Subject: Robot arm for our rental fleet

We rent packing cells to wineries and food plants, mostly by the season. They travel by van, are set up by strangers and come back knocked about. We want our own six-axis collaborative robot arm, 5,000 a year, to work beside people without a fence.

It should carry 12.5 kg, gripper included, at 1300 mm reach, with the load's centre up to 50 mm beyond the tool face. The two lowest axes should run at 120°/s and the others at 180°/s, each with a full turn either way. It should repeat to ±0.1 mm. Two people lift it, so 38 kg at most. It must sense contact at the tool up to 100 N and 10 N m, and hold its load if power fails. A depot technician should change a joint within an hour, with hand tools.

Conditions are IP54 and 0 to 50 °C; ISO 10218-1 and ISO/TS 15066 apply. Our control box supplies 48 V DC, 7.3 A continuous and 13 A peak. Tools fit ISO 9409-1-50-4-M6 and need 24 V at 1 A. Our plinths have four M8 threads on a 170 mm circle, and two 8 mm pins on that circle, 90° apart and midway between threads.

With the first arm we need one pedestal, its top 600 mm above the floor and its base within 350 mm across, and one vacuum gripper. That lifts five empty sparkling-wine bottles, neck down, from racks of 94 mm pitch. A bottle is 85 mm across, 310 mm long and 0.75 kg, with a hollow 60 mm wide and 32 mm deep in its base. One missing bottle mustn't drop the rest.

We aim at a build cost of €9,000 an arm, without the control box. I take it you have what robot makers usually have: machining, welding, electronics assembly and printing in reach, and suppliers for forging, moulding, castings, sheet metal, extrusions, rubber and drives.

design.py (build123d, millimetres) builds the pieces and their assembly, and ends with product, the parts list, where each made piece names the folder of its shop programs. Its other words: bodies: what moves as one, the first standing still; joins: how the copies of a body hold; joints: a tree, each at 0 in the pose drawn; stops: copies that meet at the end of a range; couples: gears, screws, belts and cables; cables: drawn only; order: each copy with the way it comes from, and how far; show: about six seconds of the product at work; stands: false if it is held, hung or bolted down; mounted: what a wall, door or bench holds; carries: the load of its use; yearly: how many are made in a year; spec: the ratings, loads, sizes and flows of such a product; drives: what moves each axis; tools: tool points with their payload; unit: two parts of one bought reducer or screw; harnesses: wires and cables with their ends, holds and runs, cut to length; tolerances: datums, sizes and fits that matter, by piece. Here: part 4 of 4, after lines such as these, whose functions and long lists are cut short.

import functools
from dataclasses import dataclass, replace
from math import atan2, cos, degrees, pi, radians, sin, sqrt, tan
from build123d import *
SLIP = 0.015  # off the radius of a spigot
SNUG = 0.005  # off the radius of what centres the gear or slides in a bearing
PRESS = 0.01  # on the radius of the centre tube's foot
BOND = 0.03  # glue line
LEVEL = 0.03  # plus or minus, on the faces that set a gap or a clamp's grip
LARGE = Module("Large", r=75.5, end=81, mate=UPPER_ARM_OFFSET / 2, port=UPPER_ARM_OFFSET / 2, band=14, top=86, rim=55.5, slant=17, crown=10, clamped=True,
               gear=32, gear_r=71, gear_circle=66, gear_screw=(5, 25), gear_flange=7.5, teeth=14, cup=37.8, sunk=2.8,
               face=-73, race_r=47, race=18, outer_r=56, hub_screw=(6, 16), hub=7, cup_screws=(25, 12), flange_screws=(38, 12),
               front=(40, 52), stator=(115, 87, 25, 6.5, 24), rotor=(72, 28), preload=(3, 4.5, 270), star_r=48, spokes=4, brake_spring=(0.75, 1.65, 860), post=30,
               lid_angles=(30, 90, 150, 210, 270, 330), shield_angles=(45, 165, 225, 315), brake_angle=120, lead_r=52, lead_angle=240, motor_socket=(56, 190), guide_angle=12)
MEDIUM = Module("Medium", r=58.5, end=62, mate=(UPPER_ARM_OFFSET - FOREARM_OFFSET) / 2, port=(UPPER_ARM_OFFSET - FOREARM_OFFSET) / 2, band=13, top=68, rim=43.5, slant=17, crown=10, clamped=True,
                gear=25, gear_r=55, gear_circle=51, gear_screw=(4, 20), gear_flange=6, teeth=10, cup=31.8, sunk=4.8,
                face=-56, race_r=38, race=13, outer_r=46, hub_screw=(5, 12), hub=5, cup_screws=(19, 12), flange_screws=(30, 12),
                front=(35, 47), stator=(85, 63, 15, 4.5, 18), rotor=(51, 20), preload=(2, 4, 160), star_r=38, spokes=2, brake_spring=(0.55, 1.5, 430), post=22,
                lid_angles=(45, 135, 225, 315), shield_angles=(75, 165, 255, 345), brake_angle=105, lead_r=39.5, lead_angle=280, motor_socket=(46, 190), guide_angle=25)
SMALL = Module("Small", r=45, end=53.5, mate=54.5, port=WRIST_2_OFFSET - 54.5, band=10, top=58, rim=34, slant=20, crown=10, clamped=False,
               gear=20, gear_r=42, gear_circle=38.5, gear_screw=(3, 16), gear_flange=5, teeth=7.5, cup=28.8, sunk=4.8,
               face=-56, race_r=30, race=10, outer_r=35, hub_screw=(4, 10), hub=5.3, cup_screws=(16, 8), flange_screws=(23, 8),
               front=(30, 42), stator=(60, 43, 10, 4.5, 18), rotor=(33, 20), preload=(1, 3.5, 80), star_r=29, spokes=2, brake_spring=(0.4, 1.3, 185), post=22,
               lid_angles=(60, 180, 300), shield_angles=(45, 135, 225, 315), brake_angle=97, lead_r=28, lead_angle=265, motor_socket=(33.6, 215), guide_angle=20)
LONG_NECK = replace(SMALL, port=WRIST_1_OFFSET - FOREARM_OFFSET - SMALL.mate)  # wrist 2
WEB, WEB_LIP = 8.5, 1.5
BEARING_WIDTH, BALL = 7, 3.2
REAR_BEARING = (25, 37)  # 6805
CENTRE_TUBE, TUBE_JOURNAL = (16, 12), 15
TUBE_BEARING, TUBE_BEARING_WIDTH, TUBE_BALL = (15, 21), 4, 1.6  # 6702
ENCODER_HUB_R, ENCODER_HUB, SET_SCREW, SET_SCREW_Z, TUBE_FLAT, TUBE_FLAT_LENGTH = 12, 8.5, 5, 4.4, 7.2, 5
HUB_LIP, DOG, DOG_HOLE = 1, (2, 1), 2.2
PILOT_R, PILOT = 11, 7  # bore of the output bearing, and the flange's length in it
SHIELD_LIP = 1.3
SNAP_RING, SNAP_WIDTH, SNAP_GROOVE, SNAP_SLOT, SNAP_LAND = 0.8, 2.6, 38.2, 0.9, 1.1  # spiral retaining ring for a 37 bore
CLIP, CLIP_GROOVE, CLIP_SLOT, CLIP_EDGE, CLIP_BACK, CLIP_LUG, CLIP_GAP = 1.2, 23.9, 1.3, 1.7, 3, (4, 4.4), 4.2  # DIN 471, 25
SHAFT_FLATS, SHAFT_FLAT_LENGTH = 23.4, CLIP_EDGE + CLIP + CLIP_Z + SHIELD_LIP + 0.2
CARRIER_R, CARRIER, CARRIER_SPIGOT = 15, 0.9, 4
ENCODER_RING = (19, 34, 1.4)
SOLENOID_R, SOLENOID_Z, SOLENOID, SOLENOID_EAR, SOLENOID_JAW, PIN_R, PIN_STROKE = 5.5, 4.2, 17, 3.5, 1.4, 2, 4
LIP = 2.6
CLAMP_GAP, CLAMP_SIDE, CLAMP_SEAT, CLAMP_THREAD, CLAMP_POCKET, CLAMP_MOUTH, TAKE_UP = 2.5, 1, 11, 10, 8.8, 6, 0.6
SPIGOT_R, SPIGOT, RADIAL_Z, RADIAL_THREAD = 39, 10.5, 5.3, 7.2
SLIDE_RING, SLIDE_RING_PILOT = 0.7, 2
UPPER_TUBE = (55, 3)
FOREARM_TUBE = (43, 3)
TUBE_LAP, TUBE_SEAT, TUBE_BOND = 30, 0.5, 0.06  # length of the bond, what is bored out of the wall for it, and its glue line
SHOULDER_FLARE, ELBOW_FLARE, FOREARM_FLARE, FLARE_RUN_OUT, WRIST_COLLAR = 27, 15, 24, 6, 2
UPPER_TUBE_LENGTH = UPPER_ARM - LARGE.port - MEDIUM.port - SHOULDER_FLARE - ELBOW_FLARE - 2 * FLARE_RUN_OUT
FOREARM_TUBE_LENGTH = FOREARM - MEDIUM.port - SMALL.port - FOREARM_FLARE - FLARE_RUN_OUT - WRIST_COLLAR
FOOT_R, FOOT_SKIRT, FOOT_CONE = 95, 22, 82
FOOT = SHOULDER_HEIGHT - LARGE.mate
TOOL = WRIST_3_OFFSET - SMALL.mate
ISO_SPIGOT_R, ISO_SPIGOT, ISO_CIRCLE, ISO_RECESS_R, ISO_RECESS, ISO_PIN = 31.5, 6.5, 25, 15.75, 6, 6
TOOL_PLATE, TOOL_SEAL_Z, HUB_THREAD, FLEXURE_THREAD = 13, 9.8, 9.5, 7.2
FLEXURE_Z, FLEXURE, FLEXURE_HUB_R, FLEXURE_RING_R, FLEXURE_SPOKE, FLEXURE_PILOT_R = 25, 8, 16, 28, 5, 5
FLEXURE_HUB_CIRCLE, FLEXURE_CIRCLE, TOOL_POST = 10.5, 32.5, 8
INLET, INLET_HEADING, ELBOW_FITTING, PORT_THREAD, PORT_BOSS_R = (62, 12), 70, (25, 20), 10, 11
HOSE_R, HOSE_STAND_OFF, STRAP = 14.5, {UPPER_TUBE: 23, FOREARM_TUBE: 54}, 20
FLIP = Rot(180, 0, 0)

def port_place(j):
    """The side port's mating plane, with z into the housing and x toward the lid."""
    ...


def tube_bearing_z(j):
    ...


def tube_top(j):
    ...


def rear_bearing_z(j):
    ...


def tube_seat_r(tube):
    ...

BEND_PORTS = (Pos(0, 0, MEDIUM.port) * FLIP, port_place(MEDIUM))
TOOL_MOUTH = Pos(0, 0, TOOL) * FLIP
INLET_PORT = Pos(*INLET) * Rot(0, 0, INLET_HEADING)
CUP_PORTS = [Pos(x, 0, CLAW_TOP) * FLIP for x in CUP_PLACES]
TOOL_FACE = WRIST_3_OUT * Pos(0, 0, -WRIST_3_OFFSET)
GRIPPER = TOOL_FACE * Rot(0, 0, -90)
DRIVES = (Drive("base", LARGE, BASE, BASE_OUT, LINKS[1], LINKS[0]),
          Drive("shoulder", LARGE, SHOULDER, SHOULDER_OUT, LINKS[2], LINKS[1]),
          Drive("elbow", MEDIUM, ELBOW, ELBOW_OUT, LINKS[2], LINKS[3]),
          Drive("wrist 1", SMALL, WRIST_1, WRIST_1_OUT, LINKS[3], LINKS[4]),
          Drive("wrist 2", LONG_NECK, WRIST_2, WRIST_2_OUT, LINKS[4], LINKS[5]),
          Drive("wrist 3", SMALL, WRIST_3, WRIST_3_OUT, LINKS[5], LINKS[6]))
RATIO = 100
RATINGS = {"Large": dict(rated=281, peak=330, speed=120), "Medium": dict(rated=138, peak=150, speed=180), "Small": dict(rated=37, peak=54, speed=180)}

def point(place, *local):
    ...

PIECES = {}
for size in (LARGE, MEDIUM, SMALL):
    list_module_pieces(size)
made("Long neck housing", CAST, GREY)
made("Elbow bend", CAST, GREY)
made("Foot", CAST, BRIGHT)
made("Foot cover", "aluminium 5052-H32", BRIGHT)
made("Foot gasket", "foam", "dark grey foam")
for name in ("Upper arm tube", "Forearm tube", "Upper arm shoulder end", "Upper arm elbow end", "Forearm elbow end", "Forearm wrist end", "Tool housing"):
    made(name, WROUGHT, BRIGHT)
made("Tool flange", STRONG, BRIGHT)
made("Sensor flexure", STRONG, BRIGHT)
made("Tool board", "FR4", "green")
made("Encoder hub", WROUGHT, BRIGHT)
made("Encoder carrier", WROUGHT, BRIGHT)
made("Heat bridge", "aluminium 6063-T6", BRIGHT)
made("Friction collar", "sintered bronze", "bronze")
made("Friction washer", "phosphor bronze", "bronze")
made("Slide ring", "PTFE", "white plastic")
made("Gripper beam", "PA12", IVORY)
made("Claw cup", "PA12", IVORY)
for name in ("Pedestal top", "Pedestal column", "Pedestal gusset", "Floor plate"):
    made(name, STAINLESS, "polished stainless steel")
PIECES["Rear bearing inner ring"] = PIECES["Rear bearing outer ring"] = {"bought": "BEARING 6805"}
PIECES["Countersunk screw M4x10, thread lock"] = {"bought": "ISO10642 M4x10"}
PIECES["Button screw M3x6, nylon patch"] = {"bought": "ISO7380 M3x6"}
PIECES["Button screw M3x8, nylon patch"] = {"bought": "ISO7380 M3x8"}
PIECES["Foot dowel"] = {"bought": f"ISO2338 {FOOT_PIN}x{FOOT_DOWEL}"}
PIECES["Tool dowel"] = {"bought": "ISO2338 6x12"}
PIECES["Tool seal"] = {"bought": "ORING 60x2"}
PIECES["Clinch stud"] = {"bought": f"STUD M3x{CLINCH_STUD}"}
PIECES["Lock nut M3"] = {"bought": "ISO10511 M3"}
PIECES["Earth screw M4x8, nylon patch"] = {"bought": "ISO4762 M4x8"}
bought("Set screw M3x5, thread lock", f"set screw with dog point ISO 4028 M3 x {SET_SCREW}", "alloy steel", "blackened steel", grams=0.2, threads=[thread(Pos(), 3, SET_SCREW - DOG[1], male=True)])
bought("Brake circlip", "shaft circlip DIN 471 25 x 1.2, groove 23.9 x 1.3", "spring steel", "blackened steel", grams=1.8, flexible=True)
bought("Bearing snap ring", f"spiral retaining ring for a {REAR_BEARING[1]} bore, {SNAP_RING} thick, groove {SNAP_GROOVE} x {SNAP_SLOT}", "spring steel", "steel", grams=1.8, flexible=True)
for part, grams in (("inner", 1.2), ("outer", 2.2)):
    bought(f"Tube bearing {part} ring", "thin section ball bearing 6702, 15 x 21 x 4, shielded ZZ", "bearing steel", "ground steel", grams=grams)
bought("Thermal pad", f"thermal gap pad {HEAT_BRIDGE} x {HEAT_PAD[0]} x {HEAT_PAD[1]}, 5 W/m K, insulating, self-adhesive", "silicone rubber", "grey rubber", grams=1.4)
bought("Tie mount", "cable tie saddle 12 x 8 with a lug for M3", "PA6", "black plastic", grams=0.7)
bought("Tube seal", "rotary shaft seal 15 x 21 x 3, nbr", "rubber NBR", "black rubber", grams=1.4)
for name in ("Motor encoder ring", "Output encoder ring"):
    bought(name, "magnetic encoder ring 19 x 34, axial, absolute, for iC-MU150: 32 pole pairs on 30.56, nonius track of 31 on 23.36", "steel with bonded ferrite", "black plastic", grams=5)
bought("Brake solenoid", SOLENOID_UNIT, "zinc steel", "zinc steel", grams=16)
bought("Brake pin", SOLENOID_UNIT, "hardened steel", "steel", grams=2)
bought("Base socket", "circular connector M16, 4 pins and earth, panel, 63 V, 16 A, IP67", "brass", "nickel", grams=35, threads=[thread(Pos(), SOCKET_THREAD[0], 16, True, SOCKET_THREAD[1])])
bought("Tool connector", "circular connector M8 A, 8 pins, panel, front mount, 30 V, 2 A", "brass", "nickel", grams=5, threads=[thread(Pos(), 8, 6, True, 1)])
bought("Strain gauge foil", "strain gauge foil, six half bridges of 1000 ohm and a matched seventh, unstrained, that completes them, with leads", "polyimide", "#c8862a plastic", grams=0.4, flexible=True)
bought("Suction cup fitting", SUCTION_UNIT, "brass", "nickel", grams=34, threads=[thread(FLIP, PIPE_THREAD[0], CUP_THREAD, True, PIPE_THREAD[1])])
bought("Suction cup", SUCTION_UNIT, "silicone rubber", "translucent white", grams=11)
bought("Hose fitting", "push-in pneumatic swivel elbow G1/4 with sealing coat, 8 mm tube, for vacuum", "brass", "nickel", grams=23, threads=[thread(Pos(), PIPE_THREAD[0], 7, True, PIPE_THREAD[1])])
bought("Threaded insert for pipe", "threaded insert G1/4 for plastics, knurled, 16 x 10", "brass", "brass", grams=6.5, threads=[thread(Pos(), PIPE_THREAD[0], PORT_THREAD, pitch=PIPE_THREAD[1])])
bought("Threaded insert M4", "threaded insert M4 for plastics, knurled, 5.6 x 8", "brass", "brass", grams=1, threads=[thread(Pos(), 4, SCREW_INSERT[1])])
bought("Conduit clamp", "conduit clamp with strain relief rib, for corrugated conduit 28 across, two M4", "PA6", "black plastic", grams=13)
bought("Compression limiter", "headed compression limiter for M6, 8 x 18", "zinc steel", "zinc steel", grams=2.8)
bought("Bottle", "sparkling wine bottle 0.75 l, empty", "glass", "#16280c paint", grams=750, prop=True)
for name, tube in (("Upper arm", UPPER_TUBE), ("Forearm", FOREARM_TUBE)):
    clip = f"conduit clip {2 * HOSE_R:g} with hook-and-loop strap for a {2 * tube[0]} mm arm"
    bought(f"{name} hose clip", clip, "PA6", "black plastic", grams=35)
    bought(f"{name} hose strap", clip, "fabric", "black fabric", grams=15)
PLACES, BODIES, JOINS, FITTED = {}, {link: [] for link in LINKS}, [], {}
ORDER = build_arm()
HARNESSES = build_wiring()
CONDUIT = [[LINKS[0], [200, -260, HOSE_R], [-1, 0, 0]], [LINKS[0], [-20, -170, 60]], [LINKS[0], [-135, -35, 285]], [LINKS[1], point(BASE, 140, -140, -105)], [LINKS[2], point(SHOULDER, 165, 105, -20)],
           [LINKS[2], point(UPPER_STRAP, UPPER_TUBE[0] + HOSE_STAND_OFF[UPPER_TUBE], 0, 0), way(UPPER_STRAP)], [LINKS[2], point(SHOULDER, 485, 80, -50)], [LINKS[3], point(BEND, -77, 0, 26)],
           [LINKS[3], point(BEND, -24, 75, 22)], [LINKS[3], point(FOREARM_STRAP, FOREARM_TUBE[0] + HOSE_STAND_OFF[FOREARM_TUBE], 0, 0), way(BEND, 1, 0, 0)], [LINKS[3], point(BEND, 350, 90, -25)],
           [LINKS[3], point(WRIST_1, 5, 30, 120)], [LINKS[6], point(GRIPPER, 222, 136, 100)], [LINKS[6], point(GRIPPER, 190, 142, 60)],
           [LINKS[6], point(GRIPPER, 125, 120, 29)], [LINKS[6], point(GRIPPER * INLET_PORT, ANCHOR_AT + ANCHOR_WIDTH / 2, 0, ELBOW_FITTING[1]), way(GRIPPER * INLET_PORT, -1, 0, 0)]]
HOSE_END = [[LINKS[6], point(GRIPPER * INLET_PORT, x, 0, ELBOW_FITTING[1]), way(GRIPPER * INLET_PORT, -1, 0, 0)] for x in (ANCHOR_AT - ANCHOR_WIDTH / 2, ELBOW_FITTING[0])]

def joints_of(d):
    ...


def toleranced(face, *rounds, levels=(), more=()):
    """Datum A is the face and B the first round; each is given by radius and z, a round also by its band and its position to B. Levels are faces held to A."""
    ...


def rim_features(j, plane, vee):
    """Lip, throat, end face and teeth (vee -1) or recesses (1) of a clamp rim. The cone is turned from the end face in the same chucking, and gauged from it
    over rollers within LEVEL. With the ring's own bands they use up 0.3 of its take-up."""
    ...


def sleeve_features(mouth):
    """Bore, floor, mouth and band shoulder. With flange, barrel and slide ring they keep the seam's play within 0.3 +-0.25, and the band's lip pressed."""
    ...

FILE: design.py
def clamp_tolerances(j):
    """Both cones are turned in one chucking with the groove's floor, and gauged over rollers within LEVEL."""
    side = j.band / 2 - CLAMP_SIDE
    return toleranced((-j.clamp_screw_r, -side), (-j.lip_r - TAKE_UP, 0, "H8"), (-j.throat_r - TAKE_UP, side - 0.5, "H8"))

def module_tolerances(j):
    plate, groove = j.face - j.hub, j.shaft_top - CLIP_EDGE
    spigot, nose = ([], []) if j.clamped else ([(SPIGOT_R - SLIP, j.face - 1, "h7")], [(SPIGOT_R - 2, -j.mate - SPIGOT)])
    return {"Long neck housing" if j is LONG_NECK else f"{j.name} housing":
            toleranced((j.pitch_r, j.seat), (j.gear_r, j.seat - 3, "H7"), (j.front[1] / 2, j.front_z + 3, "H7", 0.02), (j.room_r, j.deck + 0.6, "H7", 0.04), (j.stator[0] / 2 + BOND, j.stack_z + 3, "H7", 0.05),
                       levels=[(j.front[1] / 2 - 1, j.seat + WEB_LIP), (j.pot_r - 2, j.deck), (j.r - 1, -j.end)], more=rim_features(j, port_place(j), 1) if j.clamped else sleeve_features(port_place(j))),
            f"{j.name} output flange": toleranced((PILOT_R + 3, j.face), (PILOT_R - SLIP, j.face + 3, "h7"), (TUBE_JOURNAL / 2, j.face + 3, "JS6", 0.025), *spigot,
                                                  levels=[(TUBE_JOURNAL / 2 - 1, plate + 2), *nose], more=rim_features(j, Pos(0, 0, -j.mate), -1) if j.clamped else ()),
            f"{j.name} centre tube": toleranced((TUBE_JOURNAL / 2 - 1, plate + 2), (TUBE_JOURNAL / 2 + PRESS, j.face + 3, "js6"), (TUBE_JOURNAL / 2 - SNUG, j.shaft_top, "js6", 0.04),
                                                levels=[(TUBE_JOURNAL / 2 - 0.75, tube_top(j))]),
            f"{j.name} motor shaft": toleranced((REAR_BEARING[0] / 2 + 1, rear_bearing_z(j)), (j.front[0] / 2, j.front_z + 3, "js6"), (REAR_BEARING[0] / 2, rear_bearing_z(j) + 3, "js6", 0.025),
                                                (j.rotor[0] / 2 - BOND, j.stack_z + 3, "h7", 0.03), (TUBE_BEARING[1] / 2, tube_bearing_z(j) + 2, "JS6", 0.02),
                                                levels=[(j.front[0] / 2 + 1, j.front_z + BEARING_WIDTH), (SHAFT_FLATS / 2 - 0.4, j.shaft_top)], more=[{"at": [0, CLIP_GROOVE / 2 + 0.3, groove], "place": LEVEL}]),
            f"{j.name} end shield": toleranced((j.post_r - 5, j.deck), (j.room_r - SLIP, j.deck + 2, "h7"), (REAR_BEARING[1] / 2, rear_bearing_z(j) + 3, "H7", 0.02),
                                               levels=[(REAR_BEARING[1] / 2 - 1.5, j.shield_z - SHIELD_LIP), (REAR_BEARING[1] / 2, j.shield_z), (SNAP_GROOVE / 2 - 0.3, rear_bearing_z(j) - SNAP_SLOT)]),
            **{f"{j.name} {kind} clamp half": clamp_tolerances(j) for kind in ("plain", "tapped") if j.clamped}}


def tube_tolerances(tube, length):
    return toleranced((tube[0] - 1, 0), (tube_seat_r(tube), TUBE_LAP / 2, "H8"), (tube_seat_r(tube), length - TUBE_LAP / 2, "H8"))


def spigot_tolerances(j, tube, flare):
    shoulder = flare + FLARE_RUN_OUT
    return toleranced((tube[0] - 1, shoulder), (tube_seat_r(tube) - TUBE_BOND, shoulder + TUBE_LAP / 2, "h8"), more=rim_features(j, Pos(), -1))


TOLERANCES = {**{name: bands for d in DRIVES for name, bands in module_tolerances(d.module).items()},
              "Encoder hub": toleranced((ENCODER_HUB_R - 1, ENCODER_RING[2]), (TUBE_JOURNAL / 2, 3, "H7"), (ENCODER_RING[0] / 2 - SLIP, 1, "h7", 0.02), levels=[(TUBE_JOURNAL / 2 - 0.75, ENCODER_HUB - HUB_LIP)]),
              "Encoder carrier": toleranced((CARRIER_R - 3, 0), (TUBE_BEARING[1] / 2 - SLIP, -2, "h7"), (ENCODER_RING[0] / 2 - SLIP, CARRIER + 0.5, "h7", 0.02), levels=[(CARRIER_R - 3, CARRIER)]),
              "Slide ring": toleranced((SMALL.gear_r + 0.5, 0), (SMALL.gear_r - 0.2, 1, "h11"), levels=[(SMALL.gear_r, -SLIDE_RING)]),
              "Foot": toleranced((FOOT_R - 3, 0), (LARGE.bore_r, FOOT - 2 * LIP, "H9"), more=rim_features(LARGE, Pos(0, 0, FOOT) * FLIP, 1)),
              "Elbow bend": toleranced((MEDIUM.clamp_screw_r, MEDIUM.neck), (MEDIUM.bore_r, MEDIUM.port - 2 * LIP, "H9"), more=[feature for port in BEND_PORTS for feature in rim_features(MEDIUM, port, 1)]),
              "Upper arm tube": tube_tolerances(UPPER_TUBE, UPPER_TUBE_LENGTH),
              "Forearm tube": tube_tolerances(FOREARM_TUBE, FOREARM_TUBE_LENGTH),
              "Upper arm shoulder end": spigot_tolerances(LARGE, UPPER_TUBE, SHOULDER_FLARE),
              "Upper arm elbow end": spigot_tolerances(MEDIUM, UPPER_TUBE, ELBOW_FLARE),
              "Forearm elbow end": spigot_tolerances(MEDIUM, FOREARM_TUBE, FOREARM_FLARE),
              "Tool flange": toleranced((ISO_CIRCLE, 0), (ISO_RECESS_R, 3, "H7"), (ISO_SPIGOT_R, 3, "h8"), (ISO_PIN / 2 - ISO_CIRCLE, 3, "H7"), (FLEXURE_PILOT_R - SLIP, FLEXURE_Z + 1, "h7", 0.04),
                                        levels=[(FLEXURE_HUB_R - 1, FLEXURE_Z)]),
              "Sensor flexure": toleranced((FLEXURE_RING_R + 2, 0), (SMALL.bore_r - SLIP, FLEXURE / 2, "h7"), (FLEXURE_PILOT_R, FLEXURE / 2, "H7", 0.02)),
              "Tool housing": toleranced((SPIGOT_R - 1, TOOL - SPIGOT), (SMALL.bore_r, FLEXURE_Z + FLEXURE / 2, "H7"), (ISO_SPIGOT_R + 0.5, TOOL_SEAL_Z, "H8", 0.04),
                                         levels=[(FLEXURE_CIRCLE, FLEXURE_Z)], more=sleeve_features(TOOL_MOUTH)),
              "Forearm wrist end": toleranced((SPIGOT_R + 2, 0), (SPIGOT_R - SLIP, 2, "h7"), (tube_seat_r(FOREARM_TUBE) - TUBE_BOND, -TUBE_LAP / 2, "h8"))}

ARM_GRAMS, PEDESTAL_GRAMS, GRIPPER_GRAMS = 33500, 17500, 1800  # pedestal and gripper are estimates; the bottles are not counted

product = {
    "name": "Six-axis collaborative robot arm, 1300 mm reach, 12.5 kg payload",
    "yearly": 5000,  # arms; gripper and pedestal are one-offs, and are made without tools
    "pieces": PIECES,
    "bodies": BODIES,
    "joins": JOINS,
    "joints": [joint for d in DRIVES for joint in joints_of(d)],
    "stops": [{"joint": f"{d.name} brake", "at": at, "between": [FITTED[d.name]["pin"], FITTED[d.name]["solenoid"]]} for d in DRIVES for at in (0, PIN_STROKE)],
    "couples": [{"follows": f"{d.name} rotor", "drive": d.name, "ratio": RATIO if d.module is LARGE else -RATIO,
                 "between": [FITTED[d.name]["wave generator"], FITTED[d.name]["flexspline"]], "unit": True} for d in DRIVES],
    "drives": [{"joint": d.name, "by": [FITTED[d.name]["stator"], FITTED[d.name]["rotor"]], **RATINGS[d.module.name], "brake": True} for d in DRIVES],
    "tools": [{"on": "Tool flange-1", "at": point(TOOL_FACE), "payload_kg": 12.5}],  # the gripper counts toward this payload
    "carries": [{"on": ["Tool flange-1"], "newtons": 123}],
    "harnesses": HARNESSES,
    "cables": [{"d": 2 * HOSE_R - 1, "finish": "black rubber", "through": [*CONDUIT, HOSE_END[0]]}, {"d": 8, "finish": "black plastic", "through": HOSE_END}],
    "order": ORDER,
    "tolerances": TOLERANCES,
    "show": [{"move": {"shoulder": -24, "elbow": -4, "wrist 1": -28, "wrist 3": -30}, "seconds": 1.5},
             {"move": {"base": 30, "shoulder": -5, "elbow": 15, "wrist 1": 10, "wrist 3": 0}, "seconds": 1.5},
             {"move": {"base": 75, "shoulder": -25, "elbow": 25, "wrist 1": 0, "wrist 2": 80, "wrist 3": 60}, "seconds": 2},
             {"move": {"base": 0, "shoulder": 0, "elbow": 0, "wrist 1": 0, "wrist 2": 0, "wrist 3": 0}, "seconds": 2},
             {"move": {f"{d.name} brake": PIN_STROKE for d in DRIVES}, "seconds": 0.3}],
    "stands": False,
    "mounted": ["Floor plate-1"],
    "spec": {"grams": ARM_GRAMS + PEDESTAL_GRAMS + GRIPPER_GRAMS, "volts": 48, "watts": 350, "ip": 54, "celsius": [0, 50],
             "mates": [["Tool flange-1", "PCD 50"], ["Foot-1", "PCD 170"]],
             "flows": [{"of": "air", "bar": 0.6, "in": point(GRIPPER * CUP_PORTS[0], 0, 0, 12), "out": point(GRIPPER * INLET_PORT, ELBOW_FITTING[0] - 2, 0, ELBOW_FITTING[1]), "bore": 4}]},  # bar of vacuum
}
